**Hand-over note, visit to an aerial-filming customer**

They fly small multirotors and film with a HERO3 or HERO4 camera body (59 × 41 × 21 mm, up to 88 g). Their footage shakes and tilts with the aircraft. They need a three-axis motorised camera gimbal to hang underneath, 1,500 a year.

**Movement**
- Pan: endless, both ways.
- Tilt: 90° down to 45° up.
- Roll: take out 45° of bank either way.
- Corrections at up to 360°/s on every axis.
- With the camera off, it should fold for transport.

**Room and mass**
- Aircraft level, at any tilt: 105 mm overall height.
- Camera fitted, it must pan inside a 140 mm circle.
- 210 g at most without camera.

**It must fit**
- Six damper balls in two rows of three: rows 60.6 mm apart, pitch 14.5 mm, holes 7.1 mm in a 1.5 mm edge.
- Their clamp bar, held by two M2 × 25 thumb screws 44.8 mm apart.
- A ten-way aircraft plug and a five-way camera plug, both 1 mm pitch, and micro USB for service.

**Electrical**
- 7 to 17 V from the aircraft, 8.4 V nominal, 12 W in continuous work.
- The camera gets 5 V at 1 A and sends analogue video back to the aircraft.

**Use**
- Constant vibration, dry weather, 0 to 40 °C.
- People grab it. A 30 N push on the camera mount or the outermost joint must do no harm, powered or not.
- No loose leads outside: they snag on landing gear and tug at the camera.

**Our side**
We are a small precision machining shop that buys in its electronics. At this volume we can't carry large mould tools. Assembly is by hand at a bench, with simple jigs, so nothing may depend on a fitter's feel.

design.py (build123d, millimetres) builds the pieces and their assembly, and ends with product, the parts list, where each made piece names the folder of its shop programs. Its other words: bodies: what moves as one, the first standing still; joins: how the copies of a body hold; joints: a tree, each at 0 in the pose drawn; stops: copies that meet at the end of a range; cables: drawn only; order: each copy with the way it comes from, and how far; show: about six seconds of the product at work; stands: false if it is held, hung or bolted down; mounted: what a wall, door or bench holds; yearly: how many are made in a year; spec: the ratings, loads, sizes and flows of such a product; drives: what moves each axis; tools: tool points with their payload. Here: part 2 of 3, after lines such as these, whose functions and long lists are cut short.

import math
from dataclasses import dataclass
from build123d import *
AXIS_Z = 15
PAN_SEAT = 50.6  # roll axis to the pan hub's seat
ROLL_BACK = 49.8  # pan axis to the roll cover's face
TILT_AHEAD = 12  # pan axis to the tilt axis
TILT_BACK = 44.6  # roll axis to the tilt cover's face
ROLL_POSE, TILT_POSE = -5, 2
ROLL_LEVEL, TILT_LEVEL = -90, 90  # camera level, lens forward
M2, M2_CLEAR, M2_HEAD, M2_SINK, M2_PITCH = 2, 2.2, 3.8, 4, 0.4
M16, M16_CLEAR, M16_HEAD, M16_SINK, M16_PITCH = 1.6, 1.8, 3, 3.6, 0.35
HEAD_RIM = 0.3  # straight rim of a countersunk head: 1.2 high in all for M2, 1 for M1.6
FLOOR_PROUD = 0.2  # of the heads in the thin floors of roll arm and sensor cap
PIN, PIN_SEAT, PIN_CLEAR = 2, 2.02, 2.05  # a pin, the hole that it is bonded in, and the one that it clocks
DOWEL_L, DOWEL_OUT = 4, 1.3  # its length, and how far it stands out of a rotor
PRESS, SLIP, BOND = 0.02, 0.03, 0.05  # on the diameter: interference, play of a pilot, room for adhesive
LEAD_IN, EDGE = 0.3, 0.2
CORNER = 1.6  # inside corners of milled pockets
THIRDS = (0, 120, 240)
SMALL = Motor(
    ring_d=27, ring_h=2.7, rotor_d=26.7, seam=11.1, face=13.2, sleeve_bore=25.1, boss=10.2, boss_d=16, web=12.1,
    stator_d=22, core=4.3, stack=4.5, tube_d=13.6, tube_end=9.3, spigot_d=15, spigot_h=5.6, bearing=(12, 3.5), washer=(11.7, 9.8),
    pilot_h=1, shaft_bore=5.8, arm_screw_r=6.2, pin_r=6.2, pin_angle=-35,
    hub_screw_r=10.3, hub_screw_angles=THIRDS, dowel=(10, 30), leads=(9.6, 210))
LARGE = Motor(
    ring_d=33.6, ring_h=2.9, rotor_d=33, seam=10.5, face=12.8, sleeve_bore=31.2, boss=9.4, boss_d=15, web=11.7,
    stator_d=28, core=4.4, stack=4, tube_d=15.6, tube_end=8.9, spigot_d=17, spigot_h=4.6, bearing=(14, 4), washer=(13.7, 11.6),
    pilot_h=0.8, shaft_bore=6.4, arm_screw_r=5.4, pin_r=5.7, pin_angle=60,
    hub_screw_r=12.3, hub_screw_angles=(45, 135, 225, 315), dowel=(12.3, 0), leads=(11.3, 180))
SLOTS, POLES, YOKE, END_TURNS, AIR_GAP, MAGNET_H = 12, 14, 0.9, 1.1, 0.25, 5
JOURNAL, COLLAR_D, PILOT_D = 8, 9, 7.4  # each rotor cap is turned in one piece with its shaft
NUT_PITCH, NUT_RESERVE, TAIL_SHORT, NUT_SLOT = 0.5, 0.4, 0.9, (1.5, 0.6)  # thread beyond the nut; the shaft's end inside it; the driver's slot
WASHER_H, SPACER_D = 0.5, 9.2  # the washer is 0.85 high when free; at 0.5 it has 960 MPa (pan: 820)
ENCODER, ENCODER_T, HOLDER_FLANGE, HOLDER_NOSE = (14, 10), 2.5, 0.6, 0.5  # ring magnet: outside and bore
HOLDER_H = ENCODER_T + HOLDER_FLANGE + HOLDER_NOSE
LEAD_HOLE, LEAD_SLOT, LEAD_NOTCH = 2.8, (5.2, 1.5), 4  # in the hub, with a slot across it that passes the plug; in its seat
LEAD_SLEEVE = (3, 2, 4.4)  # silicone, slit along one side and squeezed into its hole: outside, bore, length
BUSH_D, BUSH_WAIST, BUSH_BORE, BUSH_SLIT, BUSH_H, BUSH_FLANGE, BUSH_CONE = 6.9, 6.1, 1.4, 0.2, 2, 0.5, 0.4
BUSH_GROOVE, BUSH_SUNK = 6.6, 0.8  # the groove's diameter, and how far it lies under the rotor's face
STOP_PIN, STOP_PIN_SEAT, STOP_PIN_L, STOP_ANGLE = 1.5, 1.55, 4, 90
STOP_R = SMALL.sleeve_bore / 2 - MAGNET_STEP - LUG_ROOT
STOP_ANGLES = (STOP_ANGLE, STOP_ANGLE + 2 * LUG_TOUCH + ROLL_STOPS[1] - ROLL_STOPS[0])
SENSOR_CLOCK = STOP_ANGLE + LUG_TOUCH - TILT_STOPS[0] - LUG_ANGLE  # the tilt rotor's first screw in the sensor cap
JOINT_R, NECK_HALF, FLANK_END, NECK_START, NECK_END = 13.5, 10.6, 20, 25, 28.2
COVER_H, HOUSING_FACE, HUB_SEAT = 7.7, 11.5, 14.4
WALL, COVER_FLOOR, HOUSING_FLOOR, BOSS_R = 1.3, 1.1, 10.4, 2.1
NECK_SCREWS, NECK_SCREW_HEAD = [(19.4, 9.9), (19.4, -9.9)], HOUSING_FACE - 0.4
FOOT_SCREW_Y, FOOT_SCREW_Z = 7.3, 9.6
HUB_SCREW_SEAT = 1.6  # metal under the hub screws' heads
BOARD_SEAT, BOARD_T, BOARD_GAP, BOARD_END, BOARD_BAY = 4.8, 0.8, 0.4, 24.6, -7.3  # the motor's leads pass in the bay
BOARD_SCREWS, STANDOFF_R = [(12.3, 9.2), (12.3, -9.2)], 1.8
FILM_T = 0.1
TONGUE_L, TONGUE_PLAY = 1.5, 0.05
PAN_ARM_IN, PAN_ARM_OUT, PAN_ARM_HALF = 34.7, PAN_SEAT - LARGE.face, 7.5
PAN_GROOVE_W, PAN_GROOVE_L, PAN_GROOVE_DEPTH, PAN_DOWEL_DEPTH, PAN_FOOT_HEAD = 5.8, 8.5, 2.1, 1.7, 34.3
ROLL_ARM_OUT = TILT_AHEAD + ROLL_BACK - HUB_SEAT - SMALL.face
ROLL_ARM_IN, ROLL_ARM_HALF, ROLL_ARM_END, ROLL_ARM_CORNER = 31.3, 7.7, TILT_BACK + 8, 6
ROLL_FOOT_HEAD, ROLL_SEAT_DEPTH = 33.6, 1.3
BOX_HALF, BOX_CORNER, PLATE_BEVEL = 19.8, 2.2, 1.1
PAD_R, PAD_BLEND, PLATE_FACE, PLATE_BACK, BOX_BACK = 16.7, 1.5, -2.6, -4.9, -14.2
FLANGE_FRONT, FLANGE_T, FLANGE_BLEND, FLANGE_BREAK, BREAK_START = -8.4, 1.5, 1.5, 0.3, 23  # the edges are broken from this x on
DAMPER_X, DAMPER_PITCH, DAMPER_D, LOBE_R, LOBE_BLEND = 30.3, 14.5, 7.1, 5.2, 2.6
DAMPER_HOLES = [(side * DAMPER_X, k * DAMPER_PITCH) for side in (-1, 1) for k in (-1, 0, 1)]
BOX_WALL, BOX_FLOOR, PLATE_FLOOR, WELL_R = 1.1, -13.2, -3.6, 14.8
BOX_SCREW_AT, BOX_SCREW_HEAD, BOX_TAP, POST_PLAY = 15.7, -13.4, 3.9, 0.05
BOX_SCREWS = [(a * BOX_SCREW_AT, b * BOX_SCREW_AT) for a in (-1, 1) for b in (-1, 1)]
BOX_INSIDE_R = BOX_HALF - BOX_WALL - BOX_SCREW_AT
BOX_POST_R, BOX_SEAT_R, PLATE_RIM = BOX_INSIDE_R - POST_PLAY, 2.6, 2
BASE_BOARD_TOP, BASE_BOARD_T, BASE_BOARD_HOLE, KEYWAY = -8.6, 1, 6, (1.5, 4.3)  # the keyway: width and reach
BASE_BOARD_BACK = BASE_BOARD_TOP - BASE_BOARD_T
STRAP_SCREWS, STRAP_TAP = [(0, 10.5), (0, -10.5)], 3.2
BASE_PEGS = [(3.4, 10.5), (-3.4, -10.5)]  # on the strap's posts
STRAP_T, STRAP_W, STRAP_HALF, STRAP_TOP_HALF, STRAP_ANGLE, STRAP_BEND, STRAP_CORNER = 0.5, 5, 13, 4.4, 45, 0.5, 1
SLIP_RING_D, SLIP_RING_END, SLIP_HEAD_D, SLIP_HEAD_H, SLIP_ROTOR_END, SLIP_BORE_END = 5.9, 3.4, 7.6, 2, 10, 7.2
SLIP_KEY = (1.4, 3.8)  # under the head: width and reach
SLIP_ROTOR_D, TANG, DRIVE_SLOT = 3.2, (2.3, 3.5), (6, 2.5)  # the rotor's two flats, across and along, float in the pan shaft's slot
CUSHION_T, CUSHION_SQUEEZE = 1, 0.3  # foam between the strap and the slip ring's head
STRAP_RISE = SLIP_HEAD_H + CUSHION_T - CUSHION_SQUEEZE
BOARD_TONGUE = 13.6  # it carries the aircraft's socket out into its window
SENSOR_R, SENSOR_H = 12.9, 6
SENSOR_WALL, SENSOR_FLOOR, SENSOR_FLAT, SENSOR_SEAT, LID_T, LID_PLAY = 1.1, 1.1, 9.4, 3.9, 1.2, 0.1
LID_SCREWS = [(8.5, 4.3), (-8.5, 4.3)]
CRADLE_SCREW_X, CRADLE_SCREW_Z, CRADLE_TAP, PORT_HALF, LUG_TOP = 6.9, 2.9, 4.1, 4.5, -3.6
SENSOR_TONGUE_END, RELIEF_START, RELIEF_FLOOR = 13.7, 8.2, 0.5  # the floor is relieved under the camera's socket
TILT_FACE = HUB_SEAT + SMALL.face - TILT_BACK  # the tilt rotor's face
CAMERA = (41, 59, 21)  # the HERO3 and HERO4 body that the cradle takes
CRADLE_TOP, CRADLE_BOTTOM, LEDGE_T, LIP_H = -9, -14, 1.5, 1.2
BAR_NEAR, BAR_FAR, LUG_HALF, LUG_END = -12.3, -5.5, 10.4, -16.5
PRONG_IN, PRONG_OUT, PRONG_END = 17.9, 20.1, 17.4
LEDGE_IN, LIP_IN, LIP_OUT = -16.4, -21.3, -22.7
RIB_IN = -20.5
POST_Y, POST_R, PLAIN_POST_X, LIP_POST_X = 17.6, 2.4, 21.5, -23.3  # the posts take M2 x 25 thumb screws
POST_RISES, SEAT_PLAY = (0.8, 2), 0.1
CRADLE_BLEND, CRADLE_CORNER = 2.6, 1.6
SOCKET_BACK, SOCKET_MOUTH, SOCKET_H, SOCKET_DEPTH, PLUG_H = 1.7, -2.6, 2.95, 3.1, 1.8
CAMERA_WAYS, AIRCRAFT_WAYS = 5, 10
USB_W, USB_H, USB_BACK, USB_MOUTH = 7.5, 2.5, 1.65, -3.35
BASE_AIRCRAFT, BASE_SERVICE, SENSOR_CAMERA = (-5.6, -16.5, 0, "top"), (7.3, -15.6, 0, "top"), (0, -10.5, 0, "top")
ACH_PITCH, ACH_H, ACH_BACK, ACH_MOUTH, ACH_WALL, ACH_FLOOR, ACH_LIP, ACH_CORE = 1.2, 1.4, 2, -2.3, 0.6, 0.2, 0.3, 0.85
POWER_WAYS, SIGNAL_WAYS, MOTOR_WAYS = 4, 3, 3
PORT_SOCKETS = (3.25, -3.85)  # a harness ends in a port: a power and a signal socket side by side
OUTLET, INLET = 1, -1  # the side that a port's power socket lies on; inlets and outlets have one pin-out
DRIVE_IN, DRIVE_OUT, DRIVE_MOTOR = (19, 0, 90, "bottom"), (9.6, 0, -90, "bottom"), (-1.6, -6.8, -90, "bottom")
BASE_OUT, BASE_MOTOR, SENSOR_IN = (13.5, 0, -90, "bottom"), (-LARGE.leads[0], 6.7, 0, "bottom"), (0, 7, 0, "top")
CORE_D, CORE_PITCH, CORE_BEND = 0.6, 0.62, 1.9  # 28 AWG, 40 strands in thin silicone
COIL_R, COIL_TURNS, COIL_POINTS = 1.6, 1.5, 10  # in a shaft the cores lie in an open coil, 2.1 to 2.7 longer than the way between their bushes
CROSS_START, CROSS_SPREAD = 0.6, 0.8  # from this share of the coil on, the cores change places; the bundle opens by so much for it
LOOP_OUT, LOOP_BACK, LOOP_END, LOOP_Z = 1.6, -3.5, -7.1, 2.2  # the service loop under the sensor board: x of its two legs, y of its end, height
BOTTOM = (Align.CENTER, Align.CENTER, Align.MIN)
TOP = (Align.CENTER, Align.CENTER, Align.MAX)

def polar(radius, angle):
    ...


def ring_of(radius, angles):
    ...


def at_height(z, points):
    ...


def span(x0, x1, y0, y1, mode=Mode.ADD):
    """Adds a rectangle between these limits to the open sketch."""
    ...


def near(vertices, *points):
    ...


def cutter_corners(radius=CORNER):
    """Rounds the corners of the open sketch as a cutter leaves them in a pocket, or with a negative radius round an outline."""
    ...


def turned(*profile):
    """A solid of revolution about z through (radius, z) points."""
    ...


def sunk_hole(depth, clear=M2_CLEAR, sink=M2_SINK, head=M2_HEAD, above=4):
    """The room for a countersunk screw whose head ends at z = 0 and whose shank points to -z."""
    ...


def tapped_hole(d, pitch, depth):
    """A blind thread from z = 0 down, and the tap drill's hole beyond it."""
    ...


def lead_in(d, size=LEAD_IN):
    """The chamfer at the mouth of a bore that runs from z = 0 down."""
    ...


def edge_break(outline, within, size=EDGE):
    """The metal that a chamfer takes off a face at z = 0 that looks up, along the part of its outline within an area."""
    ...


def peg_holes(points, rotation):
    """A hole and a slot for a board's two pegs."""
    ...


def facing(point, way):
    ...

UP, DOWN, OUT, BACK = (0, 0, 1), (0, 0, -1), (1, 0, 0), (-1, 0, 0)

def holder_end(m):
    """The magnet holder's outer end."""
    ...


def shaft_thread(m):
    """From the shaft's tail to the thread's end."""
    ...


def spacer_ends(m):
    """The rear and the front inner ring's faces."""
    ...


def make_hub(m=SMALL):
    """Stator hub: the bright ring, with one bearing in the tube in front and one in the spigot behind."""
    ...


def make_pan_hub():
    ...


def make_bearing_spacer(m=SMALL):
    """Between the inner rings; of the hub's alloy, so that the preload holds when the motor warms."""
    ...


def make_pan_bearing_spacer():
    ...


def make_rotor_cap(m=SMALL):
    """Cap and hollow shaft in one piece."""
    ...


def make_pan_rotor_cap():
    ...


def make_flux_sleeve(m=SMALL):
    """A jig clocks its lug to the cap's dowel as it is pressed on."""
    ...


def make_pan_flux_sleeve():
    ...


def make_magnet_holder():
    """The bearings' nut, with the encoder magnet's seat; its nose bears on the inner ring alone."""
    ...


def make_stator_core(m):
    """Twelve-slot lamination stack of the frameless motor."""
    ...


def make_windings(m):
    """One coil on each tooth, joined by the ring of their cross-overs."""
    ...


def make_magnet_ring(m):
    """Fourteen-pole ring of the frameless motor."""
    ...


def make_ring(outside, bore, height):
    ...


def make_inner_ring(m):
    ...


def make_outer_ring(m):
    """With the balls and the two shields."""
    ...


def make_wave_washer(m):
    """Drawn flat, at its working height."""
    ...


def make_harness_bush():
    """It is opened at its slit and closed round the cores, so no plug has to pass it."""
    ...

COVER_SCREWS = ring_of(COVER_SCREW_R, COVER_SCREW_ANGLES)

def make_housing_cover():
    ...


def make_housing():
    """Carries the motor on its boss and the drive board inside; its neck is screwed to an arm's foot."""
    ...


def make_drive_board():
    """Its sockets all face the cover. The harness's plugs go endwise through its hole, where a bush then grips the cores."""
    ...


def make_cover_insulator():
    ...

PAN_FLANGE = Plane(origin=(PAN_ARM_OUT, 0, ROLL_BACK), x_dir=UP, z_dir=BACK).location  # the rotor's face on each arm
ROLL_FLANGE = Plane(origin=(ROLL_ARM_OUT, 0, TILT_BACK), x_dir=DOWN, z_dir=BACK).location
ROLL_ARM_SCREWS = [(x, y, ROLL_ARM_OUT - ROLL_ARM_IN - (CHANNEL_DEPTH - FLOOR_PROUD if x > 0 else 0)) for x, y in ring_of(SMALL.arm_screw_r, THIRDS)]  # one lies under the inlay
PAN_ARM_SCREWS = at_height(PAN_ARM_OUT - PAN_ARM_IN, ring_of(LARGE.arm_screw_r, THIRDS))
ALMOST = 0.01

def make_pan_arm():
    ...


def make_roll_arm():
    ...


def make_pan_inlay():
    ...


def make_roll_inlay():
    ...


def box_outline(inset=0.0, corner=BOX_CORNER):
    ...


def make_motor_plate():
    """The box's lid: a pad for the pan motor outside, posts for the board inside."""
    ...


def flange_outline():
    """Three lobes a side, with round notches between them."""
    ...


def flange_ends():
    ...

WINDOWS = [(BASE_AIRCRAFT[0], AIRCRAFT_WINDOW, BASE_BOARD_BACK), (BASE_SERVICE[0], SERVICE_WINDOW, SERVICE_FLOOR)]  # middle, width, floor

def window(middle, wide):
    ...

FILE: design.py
def make_base_box():
    """A cup with two flanges for the six damper balls."""
    with BuildPart() as skirt:
        with Locations((0, 0, FLANGE_FRONT)):
            Box(3 * DAMPER_X, 3 * BOX_HALF, FLANGE_T, align=TOP)
        with BuildSketch(Plane.XY.offset(FLANGE_FRONT)):
            add(box_outline())
        extrude(amount=PLATE_BACK - FLANGE_FRONT)
        fillet(skirt.faces().filter_by(Plane.XY).sort_by(Axis.Z)[1].inner_wires()[0].edges(), FLANGE_BLEND)
        extrude(flange_outline(), BOX_BACK, dir=UP, mode=Mode.INTERSECT)
    with BuildPart() as box:
        with BuildSketch(Plane.XY.offset(BOX_BACK)):
            add(box_outline())
        extrude(amount=PLATE_BACK - BOX_BACK)
        chamfer(box.edges().group_by(Axis.Z)[0], LEAD_IN)
        add(skirt.part)
        with Locations(DAMPER_HOLES):
            Hole(DAMPER_D / 2)
        for face in (Pos(0, 0, FLANGE_FRONT), Pos(0, 0, FLANGE_FRONT - FLANGE_T) * Rot(180, 0, 0)):
            add(face * edge_break(flange_outline(), flange_ends(), FLANGE_BREAK), mode=Mode.SUBTRACT)
            add([face * Pos(point) * lead_in(DAMPER_D, FLANGE_BREAK) for point in DAMPER_HOLES], mode=Mode.SUBTRACT)
        with BuildSketch(Plane.XY.offset(BASE_BOARD_BACK)):
            add(box_outline(BOX_WALL, BOX_INSIDE_R))
        extrude(amount=-BASE_BOARD_BACK, mode=Mode.SUBTRACT)
        chamfer(box.faces().sort_by(Axis.Z)[-1].inner_wires()[0].edges(), LEAD_IN)
        with BuildSketch(Plane.XY.offset(BOX_FLOOR)):  # four corner seats clamp the board
            Rectangle(2 * (BOX_HALF - BOX_WALL), 2 * (BOX_HALF - BOX_WALL))
            with GridLocations(2 * BOX_HALF, 2 * BOX_HALF, 2, 2):
                RectangleRounded(2 * (BOX_HALF - BOX_SCREW_AT + BOX_SEAT_R), 2 * (BOX_HALF - BOX_SCREW_AT + BOX_SEAT_R), BOX_SEAT_R, mode=Mode.SUBTRACT)
            cutter_corners()
        extrude(amount=BASE_BOARD_BACK - BOX_FLOOR, mode=Mode.SUBTRACT)
        for middle, wide, floor in WINDOWS:
            extrude(Pos(0, 0, floor) * window(middle, wide), -floor, dir=UP, mode=Mode.SUBTRACT)
        for point in at_height(BOX_SCREW_HEAD, BOX_SCREWS):
            add(facing(point, DOWN) * sunk_hole(BASE_BOARD_BACK - BOX_SCREW_HEAD), mode=Mode.SUBTRACT)
    return box.part


def make_base_board():
    """Its hole centres the slip ring's case, and the keyway keeps that from turning. The pan motor's plug goes through the slot."""
    with BuildPart() as board:
        with BuildSketch():
            add(box_outline(BOX_WALL + EDGE, BOX_INSIDE_R - EDGE))
            with Locations((BASE_AIRCRAFT[0], EDGE / 2 - BOX_HALF)):
                RectangleRounded(BOARD_TONGUE, 4 * BOX_WALL, 2 * EDGE, align=(Align.CENTER, Align.MIN))
            cutter_corners(-0.6)
            Circle(BASE_BOARD_HOLE / 2, mode=Mode.SUBTRACT)
            with Locations((0, KEYWAY[1] / 2)):
                SlotOverall(KEYWAY[1], KEYWAY[0], rotation=90, mode=Mode.SUBTRACT)
            with Locations(polar(*LARGE.leads)):
                SlotOverall(LEAD_SLOT[0], LEAD_SLOT[1] + 0.5, mode=Mode.SUBTRACT)
            add(peg_holes(BASE_PEGS, 72), mode=Mode.SUBTRACT)
        extrude(amount=BASE_BOARD_T)
        with Locations(BOX_SCREWS):
            Hole(M2_CLEAR / 2)
        with Locations(STRAP_SCREWS):
            Hole(M16_CLEAR / 2)
    return board.part


def make_slip_ring_strap():
    """A bridge that presses the slip ring's head on the board, through a cushion."""
    foot, shift = STRAP_TOP_HALF + STRAP_RISE / math.tan(math.radians(STRAP_ANGLE)), STRAP_T * math.tan(math.radians(STRAP_ANGLE / 2))
    under = [(-STRAP_HALF, 0), (-foot, 0), (-STRAP_TOP_HALF, STRAP_RISE), (STRAP_TOP_HALF, STRAP_RISE), (foot, 0), (STRAP_HALF, 0)]
    over = [(x + math.copysign(shift, x) * (abs(x) < STRAP_HALF), z + STRAP_T) for x, z in under]
    with BuildPart() as strap:
        with BuildSketch(Plane.XZ) as side:
            Polygon(*under, *over[::-1], align=None)
            fillet(near(side.vertices(), under[2], under[3], over[1], over[4]), STRAP_BEND)
            fillet(near(side.vertices(), under[1], under[4], over[2], over[3]), STRAP_BEND + STRAP_T)
        extrude(amount=STRAP_W / 2, both=True)
        fillet(strap.edges().filter_by(Axis.Z).filter_by(lambda e: abs(e.center().X) > STRAP_HALF - ALMOST), STRAP_CORNER)
        with Locations([(y, x) for x, y in STRAP_SCREWS]):
            Hole(M16_CLEAR / 2)
    return strap.part


def make_strap_cushion():
    with BuildPart() as cushion:
        Cylinder(STRAP_W / 2, CUSHION_T, align=TOP)
    return cushion.part


def make_slip_ring_case():
    with BuildPart() as case:
        with Locations((0, 0, BASE_BOARD_BACK)):
            Cylinder(SLIP_HEAD_D / 2, SLIP_HEAD_H, align=TOP)
            Cylinder(SLIP_RING_D / 2, SLIP_RING_END - BASE_BOARD_BACK, align=BOTTOM)
        with BuildSketch(Plane.XY.offset(BASE_BOARD_BACK)):
            with Locations((0, SLIP_KEY[1] / 2)):
                SlotOverall(SLIP_KEY[1] - EDGE, SLIP_KEY[0], rotation=90)
        extrude(amount=BASE_BOARD_T)
        with Locations((0, 0, SLIP_RING_END)):
            Cylinder((SLIP_ROTOR_D + BOND) / 2, SLIP_RING_END - BASE_BOARD_TOP, align=TOP, mode=Mode.SUBTRACT)
    return case.part


def make_slip_ring_rotor():
    with BuildPart() as rotor:
        with Locations((0, 0, BASE_BOARD_TOP)):
            Cylinder(SLIP_ROTOR_D / 2, SLIP_ROTOR_END - BASE_BOARD_TOP, align=BOTTOM)
        with Locations((0, 0, SLIP_ROTOR_END)):
            with GridLocations(TANG[0] + SLIP_ROTOR_D, 0, 2, 1):
                Box(SLIP_ROTOR_D, SLIP_ROTOR_D, TANG[1], align=TOP, mode=Mode.SUBTRACT)
        chamfer(rotor.edges().group_by(Axis.Z)[-1], EDGE)
    return rotor.part


# ---------------------------------------------------------------- sensor cap and cradle

SENSOR_SCREWS = at_height(SENSOR_FLOOR + FLOOR_PROUD, ring_of(SMALL.arm_screw_r, [SENSOR_CLOCK + angle for angle in THIRDS]))
LID_SEAT = SENSOR_H - LID_T


def sensor_room(inset=0.0, port_end=SENSOR_R, lugs=True):
    """The cap's inside, with the port that leads out behind the cradle."""
    radius = SENSOR_R - SENSOR_WALL - inset
    with BuildSketch() as room:
        Circle(radius)
        span(-SENSOR_R, SENSOR_R, -SENSOR_R, inset + (LUG_TOP if lugs else SENSOR_WALL - SENSOR_FLAT), Mode.SUBTRACT)
        cutter_corners()
        span(inset - PORT_HALF, PORT_HALF - inset, -port_end, 0)
    return room.sketch


def sensor_outline():
    """Round, with a flat for the cradle."""
    with BuildSketch() as outline:
        Circle(SENSOR_R)
        span(-SENSOR_R, SENSOR_R, -SENSOR_R, -SENSOR_FLAT, Mode.SUBTRACT)
    return outline.sketch


def socket_relief():
    with BuildSketch() as relief:
        with Locations((0, -RELIEF_START)):
            RectangleRounded(2 * PORT_HALF, 3 * CORNER, CORNER, align=(Align.CENTER, Align.MAX))
    return relief.sketch


def make_sensor_cap():
    with BuildPart() as cap:
        extrude(sensor_outline(), SENSOR_H, dir=UP)
        chamfer(cap.edges().group_by(Axis.Z)[-1] + cap.edges().group_by(Axis.Z)[0], EDGE)
        extrude(Pos(0, 0, LID_SEAT) * sensor_room(lugs=False), LID_T, dir=UP, mode=Mode.SUBTRACT)
        extrude(Pos(0, 0, SENSOR_SEAT) * sensor_room(), SENSOR_H, dir=UP, mode=Mode.SUBTRACT)
        with BuildSketch(Plane.XY.offset(SENSOR_FLOOR)):
            add(sensor_room())
            for x, y in LID_SCREWS:  # seats for the board
                with Locations((x + math.copysign(2, x), y)):
                    SlotCenterToCenter(4, 2 * STANDOFF_R, mode=Mode.SUBTRACT)
            cutter_corners()
        extrude(amount=SENSOR_H, mode=Mode.SUBTRACT)
        extrude(Pos(0, 0, RELIEF_FLOOR) * socket_relief(), SENSOR_FLOOR, dir=UP, mode=Mode.SUBTRACT)
        Hole(PILOT_D / 2)
        add(Rot(180, 0, 0) * lead_in(PILOT_D), mode=Mode.SUBTRACT)
        with Locations(polar(SMALL.pin_r, SENSOR_CLOCK + SMALL.pin_angle)):
            Hole(PIN_CLEAR / 2)
        with Locations(SENSOR_SCREWS):
            add(sunk_hole(SENSOR_H), mode=Mode.SUBTRACT)
        with Locations(LID_SCREWS):
            Hole(M16 / 2)
        for x in (-CRADLE_SCREW_X, CRADLE_SCREW_X):
            add(facing((x, -SENSOR_FLAT, CRADLE_SCREW_Z), (0, -1, 0)) * tapped_hole(M2, M2_PITCH, CRADLE_TAP), mode=Mode.SUBTRACT)
    return cap.part


def make_sensor_lid():
    """The camera's side rests against it."""
    with BuildPart() as lid:
        extrude(sensor_room(LID_PLAY, SENSOR_FLAT, lugs=False), LID_T, dir=UP)
        with Locations(at_height(LID_T, LID_SCREWS)):
            add(sunk_hole(LID_T, M16_CLEAR, M16_SINK, M16_HEAD), mode=Mode.SUBTRACT)
    return lid.part


def sensor_board_outline():
    """Its tongue carries the camera socket out through the port."""
    with BuildSketch() as outline:
        add(sensor_room(EDGE, SENSOR_TONGUE_END))
        fillet([v for v in outline.vertices() if abs(abs(v.X) - PORT_HALF + EDGE) < ALMOST], 0.6)
    return outline.sketch


def make_sensor_board():
    with BuildPart() as board:
        extrude(sensor_board_outline(), BOARD_T, dir=UP)
        with Locations(LID_SCREWS):
            Hole(M16_CLEAR / 2)
    return board.part


def make_sensor_insulator():
    with BuildPart() as film:
        extrude(sensor_board_outline(), FILM_T, dir=UP)
        with Locations(LID_SCREWS):
            Hole(M2 / 2)
    return film.part


CRADLE_POSTS = [(PLAIN_POST_X, POST_Y), (LIP_POST_X, POST_Y)]
CRADLE_SCREWS = [(x, TILT_FACE + CRADLE_SCREW_Z) for x in (-CRADLE_SCREW_X, CRADLE_SCREW_X)]


def cradle_plan(left):
    """The lug, the cross bar and the two prongs with their posts; left is the inner edge of the prong that has the lip."""
    port = TILT_FACE + SENSOR_H
    corners = [(LIP_OUT, BAR_NEAR), (-LUG_HALF, BAR_NEAR), (-LUG_HALF, LUG_END), (-PORT_HALF, LUG_END), (-PORT_HALF, port), (PORT_HALF, port), (PORT_HALF, LUG_END),
               (LUG_HALF, LUG_END), (LUG_HALF, BAR_NEAR), (PRONG_OUT, BAR_NEAR), (PRONG_OUT, PRONG_END), (PRONG_IN, PRONG_END), (PRONG_IN, BAR_FAR),
               (left, BAR_FAR), (left, PRONG_END), (LIP_OUT, PRONG_END)]
    with BuildSketch() as plan:
        Polygon(*corners, align=None)
        fillet(near(plan.vertices(), corners[0], corners[9]), CRADLE_CORNER)
        fillet(near(plan.vertices(), corners[12], corners[13]), CRADLE_BLEND)
        fillet(near(plan.vertices(), *[corners[k] for k in (2, 7, 11, 14)]), 0.6)
        with Locations(CRADLE_POSTS):
            Circle(POST_R)
        cutter_corners(-CORNER)
    return plan.sketch


def cradle_seat():
    """The camera's seat, clear of lip, posts and step."""
    with BuildSketch() as seat:
        span(LIP_IN + POST_R, 2 * PRONG_OUT, LUG_END, POST_Y - 2 * POST_R)
        span(LIP_IN, LUG_HALF + 2 * CRADLE_CORNER, LUG_END, (BAR_NEAR + BAR_FAR) / 2, Mode.SUBTRACT)
    return seat.sketch


def make_cradle():
    """The camera's back lies on the bar, the ledge and the plain prong; the lip locates it."""
    with BuildPart() as cradle:
        extrude(Pos(0, 0, CRADLE_BOTTOM) * cradle_plan(RIB_IN), CRADLE_TOP - CRADLE_BOTTOM, dir=UP)
        extrude(Pos(0, 0, CRADLE_TOP) * cradle_plan(LEDGE_IN), LEDGE_T, dir=DOWN)
        with BuildSketch(Plane.XY.offset(CRADLE_TOP)):
            add(cradle_plan(LEDGE_IN))
            span(2 * LIP_OUT, LIP_IN, BAR_NEAR, 2 * POST_Y, Mode.INTERSECT)
        extrude(amount=LIP_H)
        for point, rise in zip(CRADLE_POSTS, POST_RISES):  # each post has a flat toward the camera
            with BuildSketch(Plane.XY.offset(CRADLE_TOP)):
                with Locations(point):
                    Circle(POST_R)
                span(LIP_IN, LIP_IN + CAMERA[0] + SEAT_PLAY, 0, 2 * POST_Y, Mode.SUBTRACT)
            extrude(amount=rise)
        with BuildSketch(Plane.XY.offset(-SENSOR_FLAT)):  # the step that the sensor cap sits in
            with Locations((0, TILT_FACE + SENSOR_H)):
                RectangleRounded(2 * (LUG_HALF + CRADLE_CORNER), 2 * SENSOR_H, CORNER, align=(Align.CENTER, Align.MAX))
        extrude(amount=SENSOR_FLAT, mode=Mode.SUBTRACT)
        add(Pos(0, 0, CRADLE_TOP) * edge_break(cradle_plan(LEDGE_IN), cradle_seat()), mode=Mode.SUBTRACT)
        with Locations(CRADLE_POSTS):
            Hole(M2 / 2)
        for point, rise in zip(CRADLE_POSTS, POST_RISES):
            add(Pos(*point, CRADLE_TOP + rise) * lead_in(M2), mode=Mode.SUBTRACT)
        for point in at_height(CRADLE_BOTTOM, CRADLE_SCREWS):
            add(facing(point, DOWN) * sunk_hole(-CRADLE_BOTTOM), mode=Mode.SUBTRACT)
    return cradle.part


# ---------------------------------------------------------------- standard parts

def hex_socket(across_flats, top, depth):
    with BuildPart() as socket:
        with BuildSketch(Plane.XY.offset(top)):
            RegularPolygon(across_flats / 2, 6, major_radius=False)
        extrude(amount=-depth)
    return socket.part


def make_countersunk_screw(length, d=M2, head=M2_HEAD):
    with BuildPart() as screw:
        add(turned((0, 0), (head / 2, 0), (head / 2, -HEAD_RIM), (d / 2, (d - head) / 2 - HEAD_RIM), (d / 2, EDGE - length), (d / 2 - EDGE, -length), (0, -length)))
        add(hex_socket(1.3 if d == M2 else 0.9, 0, 0.45 * d), mode=Mode.SUBTRACT)
    return screw.part


def make_cap_screw(length):
    with BuildPart() as screw:
        add(turned((0, 1.6), (1.4, 1.6), (1.5, 1.45), (1.5, 0), (M16 / 2, 0), (M16 / 2, EDGE - length), (M16 / 2 - EDGE, -length), (0, -length)))
        add(hex_socket(1.5, 1.6, 0.9), mode=Mode.SUBTRACT)
    return screw.part


def make_pan_head_screw(length):
    with BuildPart() as screw:
        add(turned((0, 1.3), (1, 1.3), (1.6, 0.6), (1.6, 0), (M16 / 2, 0), (M16 / 2, EDGE - length), (M16 / 2 - EDGE, -length), (0, -length)))
        with Locations((0, 0, 1.3)):
            Box(1.6, 0.4, 0.7, align=TOP, mode=Mode.SUBTRACT)
            Box(0.4, 1.6, 0.7, align=TOP, mode=Mode.SUBTRACT)
    return screw.part


def make_pin(d, length):
    with BuildPart() as pin:
        Cylinder(d / 2, length, align=BOTTOM)
        chamfer(pin.edges().filter_by(GeomType.CIRCLE), d / 10)
    return pin.part


def plug_nose(ways):
    """The part of a plug that enters its socket, with the key on one side."""
    with BuildPart() as nose:
        with BuildSketch(Plane.XZ.offset(-SOCKET_MOUTH)):
            with Locations((0, SOCKET_H / 2)):
                Rectangle(ways + 0.4, PLUG_H)
            with Locations((0, (SOCKET_H - PLUG_H) / 2 + 0.3)):
                Rectangle(ways + 1.1, 0.6)
        extrude(amount=-SOCKET_DEPTH)
    return nose.part


def make_socket(ways):
    with BuildPart() as socket:
        with BuildSketch():
            span(-ways / 2 - 1, ways / 2 + 1, SOCKET_MOUTH, SOCKET_BACK)
        extrude(amount=SOCKET_H)
        add(plug_nose(ways), mode=Mode.SUBTRACT)
    return socket.part


def plug_plan(ways, grip=0.0):
    """An ACH plug from above; its bevelled nose keys it."""
    half = (ways * ACH_PITCH + ACH_WALL + grip) / 2
    with BuildSketch() as plan:
        span(-half, half, ACH_MOUTH + ACH_LIP - grip / 2, ACH_BACK - ACH_WALL + grip / 2)
        chamfer(plan.vertices().group_by(Axis.Y)[-1], ACH_LIP)
    return plan.sketch


def make_flat_socket(ways):
    half = (ways * ACH_PITCH + 3 * ACH_WALL) / 2
    with BuildPart() as socket:
        with BuildSketch():
            span(-half, half, ACH_MOUTH, ACH_BACK)
        extrude(amount=ACH_H)
        extrude(Pos(0, 0, ACH_FLOOR) * plug_plan(ways), ACH_H, dir=UP, mode=Mode.SUBTRACT)
        with Locations((0, ACH_MOUTH, ACH_FLOOR + ACH_LIP)):  # the cores leave over the lip
            Box(ways * ACH_PITCH, 2 * ACH_WALL, ACH_H, align=BOTTOM, mode=Mode.SUBTRACT)
    return socket.part


def make_flat_plug(ways):
    with BuildPart() as plug:
        extrude(Pos(0, 0, ACH_FLOOR) * plug_plan(ways, PRESS), ACH_H - ACH_FLOOR, dir=UP)
    return plug.part


def make_service_socket():
    """Micro USB B: the mouth is 6.9 x 1.85."""
    with BuildPart() as socket:
        with BuildSketch(Plane.XZ.offset(-USB_MOUTH)) as shell:
            span(-USB_W / 2, USB_W / 2, 0, USB_H)
            chamfer(shell.vertices().group_by(Axis.Y)[0], 0.9)
        extrude(amount=USB_MOUTH - USB_BACK)
        with BuildSketch(Plane.XZ.offset(-USB_MOUTH)) as mouth:
            span(-3.45, 3.45, 0.35, 2.2)
            chamfer(mouth.vertices().group_by(Axis.Y)[0], 0.75)
            span(-2.5, 2.5, 1.3, 1.9, Mode.SUBTRACT)  # the tongue
        extrude(amount=-3.5, mode=Mode.SUBTRACT)
    return socket.part


# ---------------------------------------------------------------- frames

CENTRE = Pos(0, 0, AXIS_Z) * Rot(-ROLL_POSE, 0, 0)
PAN = CENTRE * Plane(origin=(0, PAN_SEAT, 0), x_dir=(1, 0, 0), z_dir=(0, -1, 0)).location
ROLL = CENTRE * Plane(origin=(-ROLL_BACK, 0, 0), x_dir=(0, 1, 0), z_dir=(1, 0, 0)).location
ROLL_LINK = CENTRE * Rot(ROLL_POSE, 0, 0)
TILT = ROLL_LINK * Plane(origin=(TILT_AHEAD, -TILT_BACK, 0), x_dir=(-1, 0, 0), z_dir=(0, 1, 0)).location
TILT_LINK = ROLL_LINK * Pos(TILT_AHEAD, 0, 0) * Rot(0, TILT_POSE, 0)
HOUSINGS = [ROLL, TILT]
STATORS = [frame * Pos(0, 0, HUB_SEAT) for frame in HOUSINGS]
ROTORS = [STATORS[0] * Rot(0, 0, 180 + ROLL_POSE), STATORS[1] * Rot(0, 0, SENSOR_CLOCK + TILT_POSE)]
SENSOR = STATORS[1] * Pos(0, 0, SMALL.face) * Rot(0, 0, TILT_POSE)
DRIVE_BOARDS = [frame * Pos(0, 0, BOARD_SEAT - BOARD_T) for frame in HOUSINGS]
BASE_BOARD = PAN * Pos(0, 0, BASE_BOARD_BACK)
SENSOR_BOARD = SENSOR * Pos(0, 0, SENSOR_SEAT + BOARD_T) * Rot(0, 180, 0)
STRAP = BASE_BOARD * Rot(180, 0, 90)


def on_board(board, place, thickness=BOARD_T):
    x, y, angle, side = place
    return board * Pos(x, y, thickness * (side == "top")) * Rot(0, 0, angle) * Rot(0, 180 * (side == "bottom"), 0)


def bearing_places(frames, m):
    """The front and the rear bearing of each motor."""
    return [frame * Pos(0, 0, z) for frame in frames for z in (spacer_ends(m)[1], -m.spigot_h)]


def washer_place(frame, m):
    return frame * Pos(0, 0, spacer_ends(m)[1] - WASHER_H)


def spacer_place(frame, m):
    return frame * Pos(0, 0, spacer_ends(m)[0])


def hub_screw_places(frame, m):
    return [frame * facing(point, DOWN) for point in at_height(-HUB_SCREW_SEAT, ring_of(m.hub_screw_r, m.hub_screw_angles))]


def dowel_place(frame, m):
    return frame * Pos(*polar(*m.dowel), m.ring_h - EDGE - DOWEL_L)


def sleeve_place(frame, m):
    return frame * Pos(*polar(*m.leads), m.ring_h - LEAD_SLEEVE[2])


def pin_place(frame, m):
    return frame * Pos(*polar(m.pin_r, m.pin_angle), m.face + DOWEL_OUT - DOWEL_L)


ALL_STATORS, ALL_ROTORS = list(zip([PAN, *STATORS], (LARGE, SMALL, SMALL))), list(zip([PAN, *ROTORS], (LARGE, SMALL, SMALL)))
HOLDER_PLACES = [frame * Pos(0, 0, holder_end(m)) for frame, m in ALL_ROTORS]
BOARD_BUSH, SHAFT_BUSH = BOARD_SEAT - BOARD_T - BUSH_FLANGE, SMALL.face - BUSH_SUNK - BUSH_H  # in a housing's frame; in a rotor's
BUSH_PLACES = [*[frame * Pos(0, 0, BOARD_BUSH) for frame in HOUSINGS], *[frame * facing((0, 0, SHAFT_BUSH + BUSH_H), DOWN) for frame in ROTORS]]
PORTS = [(on_board(BASE_BOARD, BASE_OUT), OUTLET), *[(on_board(board, place), hand) for board in DRIVE_BOARDS for place, hand in ((DRIVE_IN, INLET), (DRIVE_OUT, OUTLET))],
         (on_board(SENSOR_BOARD, SENSOR_IN), INLET)]
HARNESS_PLACES, SIGNAL_PLACES = ([port * Pos(hand * middle, 0, 0) for port, hand in PORTS] for middle in PORT_SOCKETS)
MOTOR_PLACES = [on_board(BASE_BOARD, BASE_MOTOR), *[on_board(board, DRIVE_MOTOR) for board in DRIVE_BOARDS]]

if __name__ == "__main__":
    hub, rotor_cap, flux_sleeve, magnet_holder = make_hub(), make_rotor_cap(), make_flux_sleeve(), make_magnet_holder()
    core, windings, magnet_ring = make_stator_core(SMALL), make_windings(SMALL), make_magnet_ring(SMALL)
    inner_ring, outer_ring, pan_inner_ring, pan_outer_ring = make_inner_ring(SMALL), make_outer_ring(SMALL), make_inner_ring(LARGE), make_outer_ring(LARGE)
    wave_washer, bearing_spacer, encoder_magnet = make_wave_washer(SMALL), make_bearing_spacer(), make_ring(*ENCODER, ENCODER_T)
    housing, housing_cover, drive_board, cover_insulator = make_housing(), make_housing_cover(), make_drive_board(), make_cover_insulator()
    sunk = {length: make_countersunk_screw(length) for length in (4, 6, 8, 10, 12)}
    hub_screw, board_screw, strap_screw, lid_screw = make_cap_screw(4), make_pan_head_screw(3), make_pan_head_screw(4), make_countersunk_screw(5, M16, M16_HEAD)
    dowel, stop_pin, lead_sleeve, harness_bush = make_pin(PIN, DOWEL_L), make_pin(STOP_PIN, STOP_PIN_L), make_ring(*LEAD_SLEEVE), make_harness_bush()
    harness_socket, signal_socket, motor_socket = make_flat_socket(POWER_WAYS), make_flat_socket(SIGNAL_WAYS), make_flat_socket(MOTOR_WAYS)
    harness_plug, signal_plug, motor_plug = make_flat_plug(POWER_WAYS), make_flat_plug(SIGNAL_WAYS), make_flat_plug(MOTOR_WAYS)
    assembly = Compound(children=[
        PAN * make_base_box(),  # Base box-1
        PAN * make_motor_plate(),  # Motor plate-1
        BASE_BOARD * make_base_board(),  # Base board-1
        on_board(BASE_BOARD, BASE_AIRCRAFT, BASE_BOARD_T) * make_socket(AIRCRAFT_WAYS),  # Aircraft socket-1
        on_board(BASE_BOARD, BASE_SERVICE, BASE_BOARD_T) * make_service_socket(),  # Service socket-1
        PAN * make_slip_ring_case(),  # Slip ring case-1
        PAN * make_slip_ring_rotor(),  # Slip ring rotor-1
        STRAP * make_slip_ring_strap(),  # Slip ring strap-1
        STRAP * Pos(0, 0, STRAP_RISE) * make_strap_cushion(),  # Strap cushion-1
        *[STRAP * Pos(y, x, STRAP_T) * strap_screw for x, y in STRAP_SCREWS],  # Strap screw
        *[PAN * facing(point, DOWN) * sunk[8] for point in at_height(BOX_SCREW_HEAD, BOX_SCREWS)],  # Box screw
        PAN * make_pan_hub(),  # Pan hub-1
        PAN * make_stator_core(LARGE),  # Pan stator core-1
        PAN * make_windings(LARGE),  # Pan windings-1
        PAN * make_magnet_ring(LARGE),  # Pan magnet ring-1
        PAN * make_pan_flux_sleeve(),  # Pan flux sleeve-1
        PAN * make_pan_rotor_cap(),  # Pan rotor cap-1
        *[place * pan_inner_ring for place in bearing_places([PAN], LARGE)],  # Pan bearing inner ring
        *[place * pan_outer_ring for place in bearing_places([PAN], LARGE)],  # Pan bearing outer ring
        spacer_place(PAN, LARGE) * make_pan_bearing_spacer(),  # Pan bearing spacer-1
        washer_place(PAN, LARGE) * make_wave_washer(LARGE),  # Pan wave washer-1
        ROLL * make_pan_arm(),  # Pan arm-1
        ROLL * make_pan_inlay(),  # Pan inlay-1
        TILT * make_roll_arm(),  # Roll arm-1
        TILT * make_roll_inlay(),  # Roll inlay-1
        *[frame * housing for frame in HOUSINGS],  # Housing
        *[frame * housing_cover for frame in HOUSINGS],  # Housing cover
        *[frame * Pos(0, 0, COVER_FLOOR) * cover_insulator for frame in HOUSINGS],  # Cover insulator
        *[frame * drive_board for frame in DRIVE_BOARDS],  # Drive board
        *[frame * hub for frame in STATORS],  # Hub
        *[frame * core for frame in STATORS],  # Stator core
        *[frame * windings for frame in STATORS],  # Windings
        *[frame * magnet_ring for frame in ROTORS],  # Magnet ring
        *[frame * flux_sleeve for frame in ROTORS],  # Flux sleeve
        *[frame * rotor_cap for frame in ROTORS],  # Rotor cap
        *[place * inner_ring for place in bearing_places(STATORS, SMALL)],  # Bearing inner ring
        *[place * outer_ring for place in bearing_places(STATORS, SMALL)],  # Bearing outer ring
        *[spacer_place(frame, SMALL) * bearing_spacer for frame in ROTORS],  # Bearing spacer
        *[washer_place(frame, SMALL) * wave_washer for frame in STATORS],  # Wave washer
        *[place * magnet_holder for place in HOLDER_PLACES],  # Magnet holder
        *[place * encoder_magnet for place in HOLDER_PLACES],  # Encoder magnet
        *[place * harness_bush for place in BUSH_PLACES],  # Harness bush
        *[frame * Pos(polar(STOP_R, angle)) * stop_pin for frame, angles in zip(STATORS, (STOP_ANGLES, STOP_ANGLES[:1])) for angle in angles],  # Stop pin
        *[place * dowel for place in (*[dowel_place(*stator) for stator in ALL_STATORS], *[pin_place(*rotor) for rotor in ALL_ROTORS])],  # Dowel
        *[sleeve_place(*stator) * lead_sleeve for stator in ALL_STATORS],  # Lead sleeve
        SENSOR * make_sensor_cap(),  # Sensor cap-1
        SENSOR_BOARD * make_sensor_board(),  # Sensor board-1
        SENSOR * Pos(0, 0, LID_SEAT - FILM_T) * make_sensor_insulator(),  # Sensor insulator-1
        SENSOR * Pos(0, 0, LID_SEAT) * make_sensor_lid(),  # Sensor lid-1
        on_board(SENSOR_BOARD, SENSOR_CAMERA) * make_socket(CAMERA_WAYS),  # Camera socket-1
        TILT_LINK * make_cradle(),  # Cradle-1
        *[place * harness_socket for place in HARNESS_PLACES],  # Harness socket
        *[place * harness_plug for place in HARNESS_PLACES],  # Harness plug
        *[place * signal_socket for place in SIGNAL_PLACES],  # Signal socket
        *[place * signal_plug for place in SIGNAL_PLACES],  # Signal plug
        *[place * motor_socket for place in MOTOR_PLACES],  # Motor socket
        *[place * motor_plug for place in MOTOR_PLACES],  # Motor plug
        *[place * hub_screw for stator in ALL_STATORS for place in hub_screw_places(*stator)],  # Hub screw
        *[frame * facing(point, DOWN) * board_screw for frame in DRIVE_BOARDS for point in at_height(0, BOARD_SCREWS)],  # Board screw
        *[frame * facing(point, DOWN) * sunk[12] for frame in HOUSINGS for point in at_height(0, COVER_SCREWS)],  # Cover screw
        *[frame * Pos(*point, NECK_SCREW_HEAD) * sunk[8] for frame in HOUSINGS for point in NECK_SCREWS],  # Neck screw
        *[frame * facing((head, y, FOOT_SCREW_Z), OUT) * sunk[10] for frame, head in ((ROLL, PAN_FOOT_HEAD), (TILT, ROLL_FOOT_HEAD)) for y in (-FOOT_SCREW_Y, FOOT_SCREW_Y)],  # Foot screw
        *[frame * Pos(point) * sunk[6] for frame, points in ((ROLL * PAN_FLANGE, PAN_ARM_SCREWS), (TILT * ROLL_FLANGE, ROLL_ARM_SCREWS[1:])) for point in points],  # Arm screw
        *[frame * Pos(point) * sunk[4] for frame, points in ((TILT * ROLL_FLANGE, ROLL_ARM_SCREWS[:1]), (SENSOR, SENSOR_SCREWS)) for point in points],  # Floor screw
        *[SENSOR * Pos(*point, SENSOR_H) * lid_screw for point in LID_SCREWS],  # Lid screw
        *[TILT_LINK * facing(point, DOWN) * sunk[8] for point in at_height(CRADLE_BOTTOM, CRADLE_SCREWS)],  # Cradle screw
    ])


# ---------------------------------------------------------------- product

def copies(name, *numbers):
    return [f"{name}-{k}" for k in numbers]


def spot(frame, x=0.0, y=0.0, z=0.0):
    return [round(v, 3) for v in (frame * Pos(x, y, z)).position]


def way(frame, direction):
    return [round(v, 5) for v in (frame * Pos(direction)).position - frame.position]


def made(folder, material="aluminium 6061-T6", finish="#1e1e24 anodised", **more):
    return {"folder": folder, "material": material, "finish": finish, **more}


def nut_thread(male, start, end):
    return [{"male": male, "d": JOURNAL, "pitch": NUT_PITCH, "from": [0, 0, round(start, 2)], "to": [0, 0, round(end, 2)]}]


def bought(name, material, finish, grams, **more):
    return {"bought": name, "material": material, "finish": finish, "grams": grams, **more}


def sunk_screw(length, d=M2, pitch=M2_PITCH, head=M2_HEAD):
    thread = {"male": True, "d": d, "pitch": pitch, "from": [0, 0, (d - head) / 2 - HEAD_RIM], "to": [0, 0, -length]}
    return {"bought": f"countersunk socket screw DIN 7991 M{d}x{length}, 10.9", "material": "steel", "finish": "blackened steel", "threads": [thread]}


def outside_socket(ways):
    return bought(f"JST SH socket, {ways} ways, 1 A", "PA6", "white plastic", round(0.02 * ways + 0.04, 2))


def connector(kind, ways):
    return bought(f"JST ACH {kind}, {ways} ways, 2 A", "PA6", "white plastic", round(0.01 * ways + 0.01, 2))


def put(names, frame, direction, travel=30):
    return {"put": [names] if isinstance(names, str) else names, "from": way(frame, direction), "travel": travel}


def motor_names(k):
    """The copies of the pan (0), roll (1) or tilt (2) motor."""
    name = (lambda piece, n=k: f"{piece.capitalize()}-{n}") if k else (lambda piece, n=1: f"Pan {piece}-{n}")
    names = {piece: name(piece) for piece in ("hub", "stator core", "windings", "magnet ring", "flux sleeve", "rotor cap", "bearing spacer", "wave washer")}
    names.update({piece: f"{piece.capitalize()}-{k + 1}" for piece in ("magnet holder", "encoder magnet", "dowel", "lead sleeve")})
    for ring in ("inner", "outer"):
        names[ring] = [name(f"bearing {ring} ring", 2 * max(k - 1, 0) + n) for n in (1, 2)]
    names["pin"], names["stop pins"] = f"Dowel-{k + 4}", copies("Stop pin", *((), (1, 2), (3,))[k])
    names["screws"] = copies("Hub screw", *((1, 2, 3, 4), (5, 6, 7), (8, 9, 10))[k])
    return names


def stator_side(k):
    n = motor_names(k)
    return [n["hub"], n["stator core"], n["windings"], n["dowel"], n["lead sleeve"], n["wave washer"], *n["stop pins"], *n["outer"], *n["screws"]]


def rotor_side(k):
    n = motor_names(k)
    return [*[n[piece] for piece in ("rotor cap", "flux sleeve", "magnet ring", "bearing spacer", "magnet holder", "encoder magnet", "pin")], *n["inner"]]


def motor_joins(k):
    """The nut clamps the inner rings and their spacer. The rear outer ring is bonded against the land; the front one floats on the wave washer."""
    n = motor_names(k)
    return [*[[piece, n["hub"], "glue"] for piece in (n["stator core"], n["dowel"], *n["stop pins"], n["outer"][1])], [n["lead sleeve"], n["hub"], "press"],
            *[[n["flux sleeve"], n["rotor cap"], how] for how in ("press", "glue")], [n["magnet ring"], n["flux sleeve"], "glue"], [n["pin"], n["rotor cap"], "glue"], [n["encoder magnet"], n["magnet holder"], "glue"],
            [n["magnet holder"], n["rotor cap"], "glue"]]  # threadlocker


def motor_steps(k, frame, title):
    """Rotor and stator are built apart, then slid together. The sleeve's bore is wetted with epoxy and the magnet ring laid on its step; it is cured only after the sleeve
    has been pressed on, so the press strains neither ring nor bond. The rear bearing's bond cures under the preload, with the nut tight."""
    n = motor_names(k)
    barrel = [{"put": [n["flux sleeve"]]}, put(n["magnet ring"], frame, UP)]
    rotor = [{"put": [n["rotor cap"]]}, put(n["pin"], frame, UP), put(f"@{title} barrel", frame, DOWN)]
    motor = [{"put": [n["hub"]]}, put([n["dowel"], *n["stop pins"]], frame, DOWN), put([n["stator core"], n["windings"]], frame, UP), put(n["lead sleeve"], frame, DOWN),
             put(n["wave washer"], frame, UP), put([n["outer"][0], n["inner"][0]], frame, UP), put(f"@{title} rotor", frame, UP), put(n["bearing spacer"], frame, DOWN),
             put([n["outer"][1], n["inner"][1]], frame, DOWN), put(n["magnet holder"], frame, DOWN), put(n["encoder magnet"], frame, DOWN)]
    return [{"group": f"{title} barrel", "steps": barrel}, {"group": f"{title} rotor", "steps": rotor}, {"group": f"{title} motor", "steps": motor}]


def port(part, *numbers):
    """The sockets or the plugs of these ports."""
    return [*copies(f"Harness {part}", *numbers), *copies(f"Signal {part}", *numbers)]


def housing_side(k):
    """What the roll (1) or tilt (2) housing carries."""
    return [*[f"{piece}-{k}" for piece in ("Housing", "Housing cover", "Cover insulator", "Drive board", "Harness bush")], f"Motor socket-{k + 1}", f"Motor plug-{k + 1}",
            *port("socket", 2 * k, 2 * k + 1), *port("plug", 2 * k, 2 * k + 1),
            *[name for piece in ("Board screw", "Neck screw", "Foot screw") for name in copies(piece, 2 * k - 1, 2 * k)], *copies("Cover screw", 3 * k - 2, 3 * k - 1, 3 * k)]


def unit_steps(k, title):
    """The groups that a housing takes; how motor and board go on it; and, once it is on its arm, how it is plugged in and closed."""
    frame = HOUSINGS[k - 1]
    board = [{"put": [f"Drive board-{k}"]}, put([f"Motor socket-{k + 1}", *port("socket", 2 * k, 2 * k + 1)], frame, DOWN, 10)]
    cover = [{"put": [f"Housing cover-{k}"]}, put(f"Cover insulator-{k}", frame, UP)]
    unit = [{"put": [f"Housing-{k}"]}, put(f"@{title} motor", frame, UP), put(motor_names(k)["screws"], frame, DOWN), put(f"@{title} board", frame, DOWN),
            put(copies("Board screw", 2 * k - 1, 2 * k), frame, DOWN), put(f"Motor plug-{k + 1}", frame, DOWN, 10)]
    closing = [put(copies("Foot screw", 2 * k - 1, 2 * k), frame, OUT), put(port("plug", 2 * k), frame, DOWN, 10), put(f"@{title} cover", frame, DOWN),
               put(copies("Cover screw", 3 * k - 2, 3 * k - 1, 3 * k), frame, DOWN), put(copies("Neck screw", 2 * k - 1, 2 * k), frame, UP)]
    return [*motor_steps(k, frame, title), {"group": f"{title} board", "steps": board}, {"group": f"{title} cover", "steps": cover}], unit, closing


def harness_steps(k):
    """With the cores drawn straight, their second mark stands just clear of the board. The bush is closed on it and snapped in, which feeds the slack into the shaft."""
    return [put(f"Harness bush-{k}", HOUSINGS[k - 1], DOWN, 10), put(port("plug", 2 * k + 1), HOUSINGS[k - 1], DOWN, 10)]


ROLL_GROUPS, ROLL_UNIT, ROLL_CLOSING = unit_steps(1, "roll")
TILT_GROUPS, TILT_UNIT, TILT_CLOSING = unit_steps(2, "tilt")
PAN_MOTOR, SMALL_MOTOR = "frameless gimbal motor 28 x 4, 12 slots, 14 poles, 12 ohm, 0.055 N m at 0.7 A", "frameless gimbal motor 22 x 4.5, 12 slots, 14 poles, 12 ohm, 0.035 N m at 0.7 A"
PAN_BEARING, SMALL_BEARING = "ball bearing MR148ZZ 8 x 14 x 4", "ball bearing MR128ZZ 8 x 12 x 3.5"
STRONG, FLUX_STEEL = "aluminium 7075-T6", "structural steel S355"
SLIP_RING = "capsule slip ring 5.9 x 15, keyed, 12 circuits of 1 A on 7 leads"
PLUG_BACK, DRIVE_CORES = ACH_MOUTH + ACH_LIP, BOARD_SEAT - BOARD_T - ACH_CORE
# The harness's cores: battery, ground, ground, battery for the camera; two data lines, video. Each has its place across an inlet, and in a shaft's bush.
CORE_COLOURS = ("red", "black", "black", "orange", "white", "grey", "yellow")
CORE_PINS = [middle + ACH_PITCH * ((ways - 1) / 2 - k) for middle, ways in zip(PORT_SOCKETS, (POWER_WAYS, SIGNAL_WAYS)) for k in range(ways)]
BUNDLE = sorted([(0, 0), *ring_of(CORE_PITCH, range(20, 360, 60))], key=lambda point: -point[1])
# Every harness is wired pin 1 to pin 1. An outlet faces the other way than an inlet, so there each plug's cores lie in reverse.
OUTLET_ORDER = [*reversed(range(POWER_WAYS)), *reversed(range(POWER_WAYS, POWER_WAYS + SIGNAL_WAYS))]


def run(body, frame, *corners):
    """Points of a cable that is straight between these corners and bent round each of them."""
    corners = [Vector(corner) for corner in corners]
    ways = [(b - a).normalized() for a, b in zip(corners, corners[1:])]
    points = [(corners[0], ways[0])]
    for corner, before, after in zip(corners[1:], ways, ways[1:]):
        reach = CORE_BEND * math.tan(math.radians(before.get_angle(after)) / 2)
        points += [(corner - before * reach, before), (corner + after * reach, after)] * (reach > ALMOST)
    return [[body, spot(frame, *point), way(frame, direction)] for point, direction in points + [(corners[-1], ways[-1])]]


def lead(colour, *runs):
    return {"d": CORE_D, "finish": f"{colour} plastic", "through": [point for points in runs for point in points]}


def through_shaft(body, frame, k, twist):
    """From a drive board's outlet, in a loop, into its bush; then in an open coil through the shaft, which gives the slack for the twist.
    Toward the coil's end, half a turn about its partner brings the core from its place at an outlet to its place at an inlet."""
    (u, v), pin, back, start, end = BUNDLE[OUTLET_ORDER[k]], CORE_PINS[OUTLET_ORDER[k]], DRIVE_OUT[0] + PLUG_BACK, BOARD_BUSH + BUSH_H, HUB_SEAT + SHAFT_BUSH
    pair = (Vector(u, v) + Vector(BUNDLE[k])) / 2

    def coil(share):
        middle, crossed = polar(COIL_R * math.sin(math.pi * share) ** 2, 360 * COIL_TURNS * share), max(share - CROSS_START, 0) / (1 - CROSS_START)
        place = pair * (1 + CROSS_SPREAD * math.sin(math.pi * crossed)) + (Vector(u, v) - pair).rotate(Axis.Z, -180 * crossed)
        return place.rotate(Axis.Z, twist * share) + Vector(*middle, start + share * (end - start))

    shares = [n / COIL_POINTS for n in range(1, COIL_POINTS)]
    return [*run(body, frame, (back, pin, DRIVE_CORES), (back - 1.2, pin, DRIVE_CORES), (u, v, 1.8 + u / 2), (u, v, start)),
            *[[body, spot(frame, *coil(share)), way(frame, (coil(share + ALMOST) - coil(share - ALMOST)).normalized())] for share in shares]]


def service_loop(k):
    """From the tilt shaft's bush toward the camera's socket and back, with half a twist. It lets the sensor board stand on edge, clear of the shaft, to be plugged in."""
    u, v = BUNDLE[k]
    out, across_end, back = (Vector(v, -u).rotate(Axis.Z, angle) for angle in (60, 120, 180))  # aside and up
    return [(v, -u, SHAFT_BUSH - SMALL.face), (v, -u, LOOP_Z - u), (LOOP_OUT + out.X, LOOP_END - out.X, LOOP_Z + out.Y),
            (LOOP_BACK - across_end.X, LOOP_END - across_end.X, LOOP_Z + across_end.Y), (LOOP_BACK - back.X, 0, LOOP_Z + back.Y)]


def harness(k):
    """One core from the base board to the sensor board, in four lengths."""
    (u, v), colour = BUNDLE[k], CORE_COLOURS[k]
    (pin, row), (base_pin, base_row) = ((CORE_PINS[n], (len(BUNDLE) // 2 - n) * CORE_PITCH) for n in (k, OUTLET_ORDER[k]))
    ring, base_back, sensor_back = BASE_BOARD_BACK - ACH_CORE, BASE_OUT[0] + PLUG_BACK, SENSOR_IN[1] + PLUG_BACK
    drop, pan_way, roll_way, sensor_way = (BOARD_END + NECK_END - TONGUE_L) / 2, PAN_ARM_IN + 1.4, ROLL_ARM_IN + 1.2, SENSOR_SEAT - ACH_CORE
    base = [(math.sqrt(SLIP_HEAD_D**2 / 4 - base_row**2), base_row, ring), (5.5, base_row, ring), (base_back - 1.5, base_pin, ring), (base_back, base_pin, ring)]
    inlet = [(drop, pin, DRIVE_CORES), (DRIVE_IN[0] - PLUG_BACK, pin, DRIVE_CORES)]
    pan_arm = [(PAN_SEAT - SLIP_ROTOR_END, v, ROLL_BACK + u), (pan_way, row, ROLL_BACK + u), (pan_way, row, 17.5), (33.6, row, 13), (29.6, row, 8.8), (drop, row, 8.8)]
    roll_arm = [(ROLL_ARM_OUT + SMALL.face - SHAFT_BUSH, v, TILT_BACK + u), (roll_way, v, TILT_BACK + u), (roll_way, row, TILT_BACK - 6), (roll_way, row, 9.6), (drop, row, 9.6)]
    sensor = [*service_loop(k), (pin, sensor_back - 1.5, sensor_way), (pin, sensor_back, sensor_way)]
    return [lead(colour, run("base", PAN, *base)), lead(colour, run("pan link", ROLL, *pan_arm, *inlet)),
            lead(colour, through_shaft("pan link", ROLL, k, ROLL_POSE), run("roll link", TILT, *roll_arm, *inlet)),
            lead(colour, through_shaft("roll link", TILT, k, TILT_POSE - TILT_LEVEL), run("tilt link", SENSOR, *sensor))]


def phase_leads(k, colour):
    """One phase of each motor: from the windings through the hub and past the board, then in a loop to its plug."""
    (x, y), level, back = polar(*LARGE.leads), BASE_BOARD_BACK - ACH_CORE, BASE_MOTOR[1] + PLUG_BACK
    near_x, far_x = x + k * CORE_PITCH, x + k * ACH_PITCH
    pan = [(near_x, y, LARGE.core - END_TURNS), (near_x, y, -3), (far_x, y, level - 1.8), (far_x, back - 1, level), (far_x, back, level)]
    (x, y), pin, back = polar(*SMALL.leads), DRIVE_MOTOR[1] + k * ACH_PITCH, DRIVE_MOTOR[0] + PLUG_BACK
    y += k * CORE_PITCH
    small = [(x, y, HUB_SEAT + SMALL.core - END_TURNS), (x, y, 11), (x, pin, DRIVE_CORES - 1.6), (back - 1, pin, DRIVE_CORES), (back, pin, DRIVE_CORES)]
    return [lead(colour, points) for points in (run("base", PAN, *pan), run("pan link", ROLL, *small), run("roll link", TILT, *small))]


product = {
    "name": "Three-axis action camera gimbal",
    "yearly": 1500,
    "pieces": {
        "Base box": made("base_box"), "Motor plate": made("motor_plate"), "Housing": made("housing"), "Housing cover": made("housing_cover"),
        "Pan arm": made("pan_arm", STRONG), "Roll arm": made("roll_arm", STRONG), "Cradle": made("cradle", STRONG),
        "Sensor cap": made("sensor_cap"), "Sensor lid": made("sensor_lid"),
        "Pan hub": made("pan_hub", STRONG, "silver anodised"), "Hub": made("hub", STRONG, "silver anodised"),
        "Pan rotor cap": made("pan_rotor_cap", STRONG, threads=nut_thread(True, *shaft_thread(LARGE))), "Rotor cap": made("rotor_cap", STRONG, threads=nut_thread(True, *shaft_thread(SMALL))),
        "Pan flux sleeve": made("pan_flux_sleeve", FLUX_STEEL, "#1e1e24 paint"), "Flux sleeve": made("flux_sleeve", FLUX_STEEL, "#1e1e24 paint"),
        "Pan bearing spacer": made("pan_bearing_spacer", STRONG, "aluminium"), "Bearing spacer": made("bearing_spacer", STRONG, "aluminium"),
        "Harness bush": made("harness_bush", "silicone", "black rubber"),
        "Magnet holder": made("magnet_holder", "brass C360", "brass", threads=nut_thread(False, 0, HOLDER_H)),
        "Pan inlay": made("pan_inlay", "PC", "#2b2926 plastic"), "Roll inlay": made("roll_inlay", "PC", "#2b2926 plastic"),
        "Cover insulator": made("cover_insulator", "PET", "#c8861e plastic"), "Sensor insulator": made("sensor_insulator", "PET", "#c8861e plastic"),
        "Slip ring strap": made("slip_ring_strap", "stainless steel 304", "stainless steel"),
        "Base board": made("base_board", "FR4", "green"), "Drive board": made("drive_board", "FR4", "green"), "Sensor board": made("sensor_board", "FR4", "green"),
        "Pan stator core": bought(PAN_MOTOR, "laminated silicon steel", "steel", 5.3), "Pan windings": bought(PAN_MOTOR, "copper", "copper", 3.3),
        "Pan magnet ring": bought(PAN_MOTOR, "neodymium magnet", "nickel", 4.3),
        "Stator core": bought(SMALL_MOTOR, "laminated silicon steel", "steel", 3.7), "Windings": bought(SMALL_MOTOR, "copper", "copper", 1.85),
        "Magnet ring": bought(SMALL_MOTOR, "neodymium magnet", "nickel", 3.3),
        "Pan bearing inner ring": bought(PAN_BEARING, "bearing steel", "steel", 0.6), "Pan bearing outer ring": bought(PAN_BEARING, "bearing steel", "steel", 1.5),
        "Bearing inner ring": bought(SMALL_BEARING, "bearing steel", "steel", 0.35), "Bearing outer ring": bought(SMALL_BEARING, "bearing steel", "steel", 0.65),
        "Pan wave washer": bought("wave spring washer for a 14 bearing, 13.7 x 11.6 x 0.18, three waves, free height 0.85, 8 N at 0.5", "spring steel", "bright steel", 0.06, flexible=True),
        "Wave washer": bought("wave spring washer for a 12 bearing, 11.7 x 9.8 x 0.15, three waves, free height 0.85, 7 N at 0.5", "spring steel", "bright steel", 0.04, flexible=True),
        "Encoder magnet": bought("ring magnet 14 x 10 x 2.5, magnetised across, neodymium N42", "neodymium magnet", "nickel", 1.41),
        "Slip ring case": bought(SLIP_RING, "PC, gold contacts", "black plastic", 0.7), "Slip ring rotor": bought(SLIP_RING, "PC, gold contacts", "brass", 0.4),
        "Aircraft socket": outside_socket(AIRCRAFT_WAYS), "Camera socket": outside_socket(CAMERA_WAYS),
        "Harness socket": connector("socket", POWER_WAYS), "Harness plug": connector("plug", POWER_WAYS),
        "Signal socket": connector("socket", SIGNAL_WAYS), "Signal plug": connector("plug", SIGNAL_WAYS),
        "Motor socket": connector("socket", MOTOR_WAYS), "Motor plug": connector("plug", MOTOR_WAYS),
        "Lead sleeve": bought("silicone sleeving 3 x 2, cut to 4.4 and slit", "silicone", "black rubber", 0.02),
        "Strap cushion": bought("self-adhesive urethane foam disc 5 x 1", "foam", "black rubber", 0.01),
        "Service socket": bought("micro USB B socket, surface mount", "stainless steel", "nickel", 0.2),
        "Stop pin": bought("dowel pin 1.5 m6 x 4, austenitic stainless A4, ISO 2338", "stainless steel 316, cold drawn", "stainless steel", 0.06), "Dowel": {"bought": "ISO2338 2x4"},
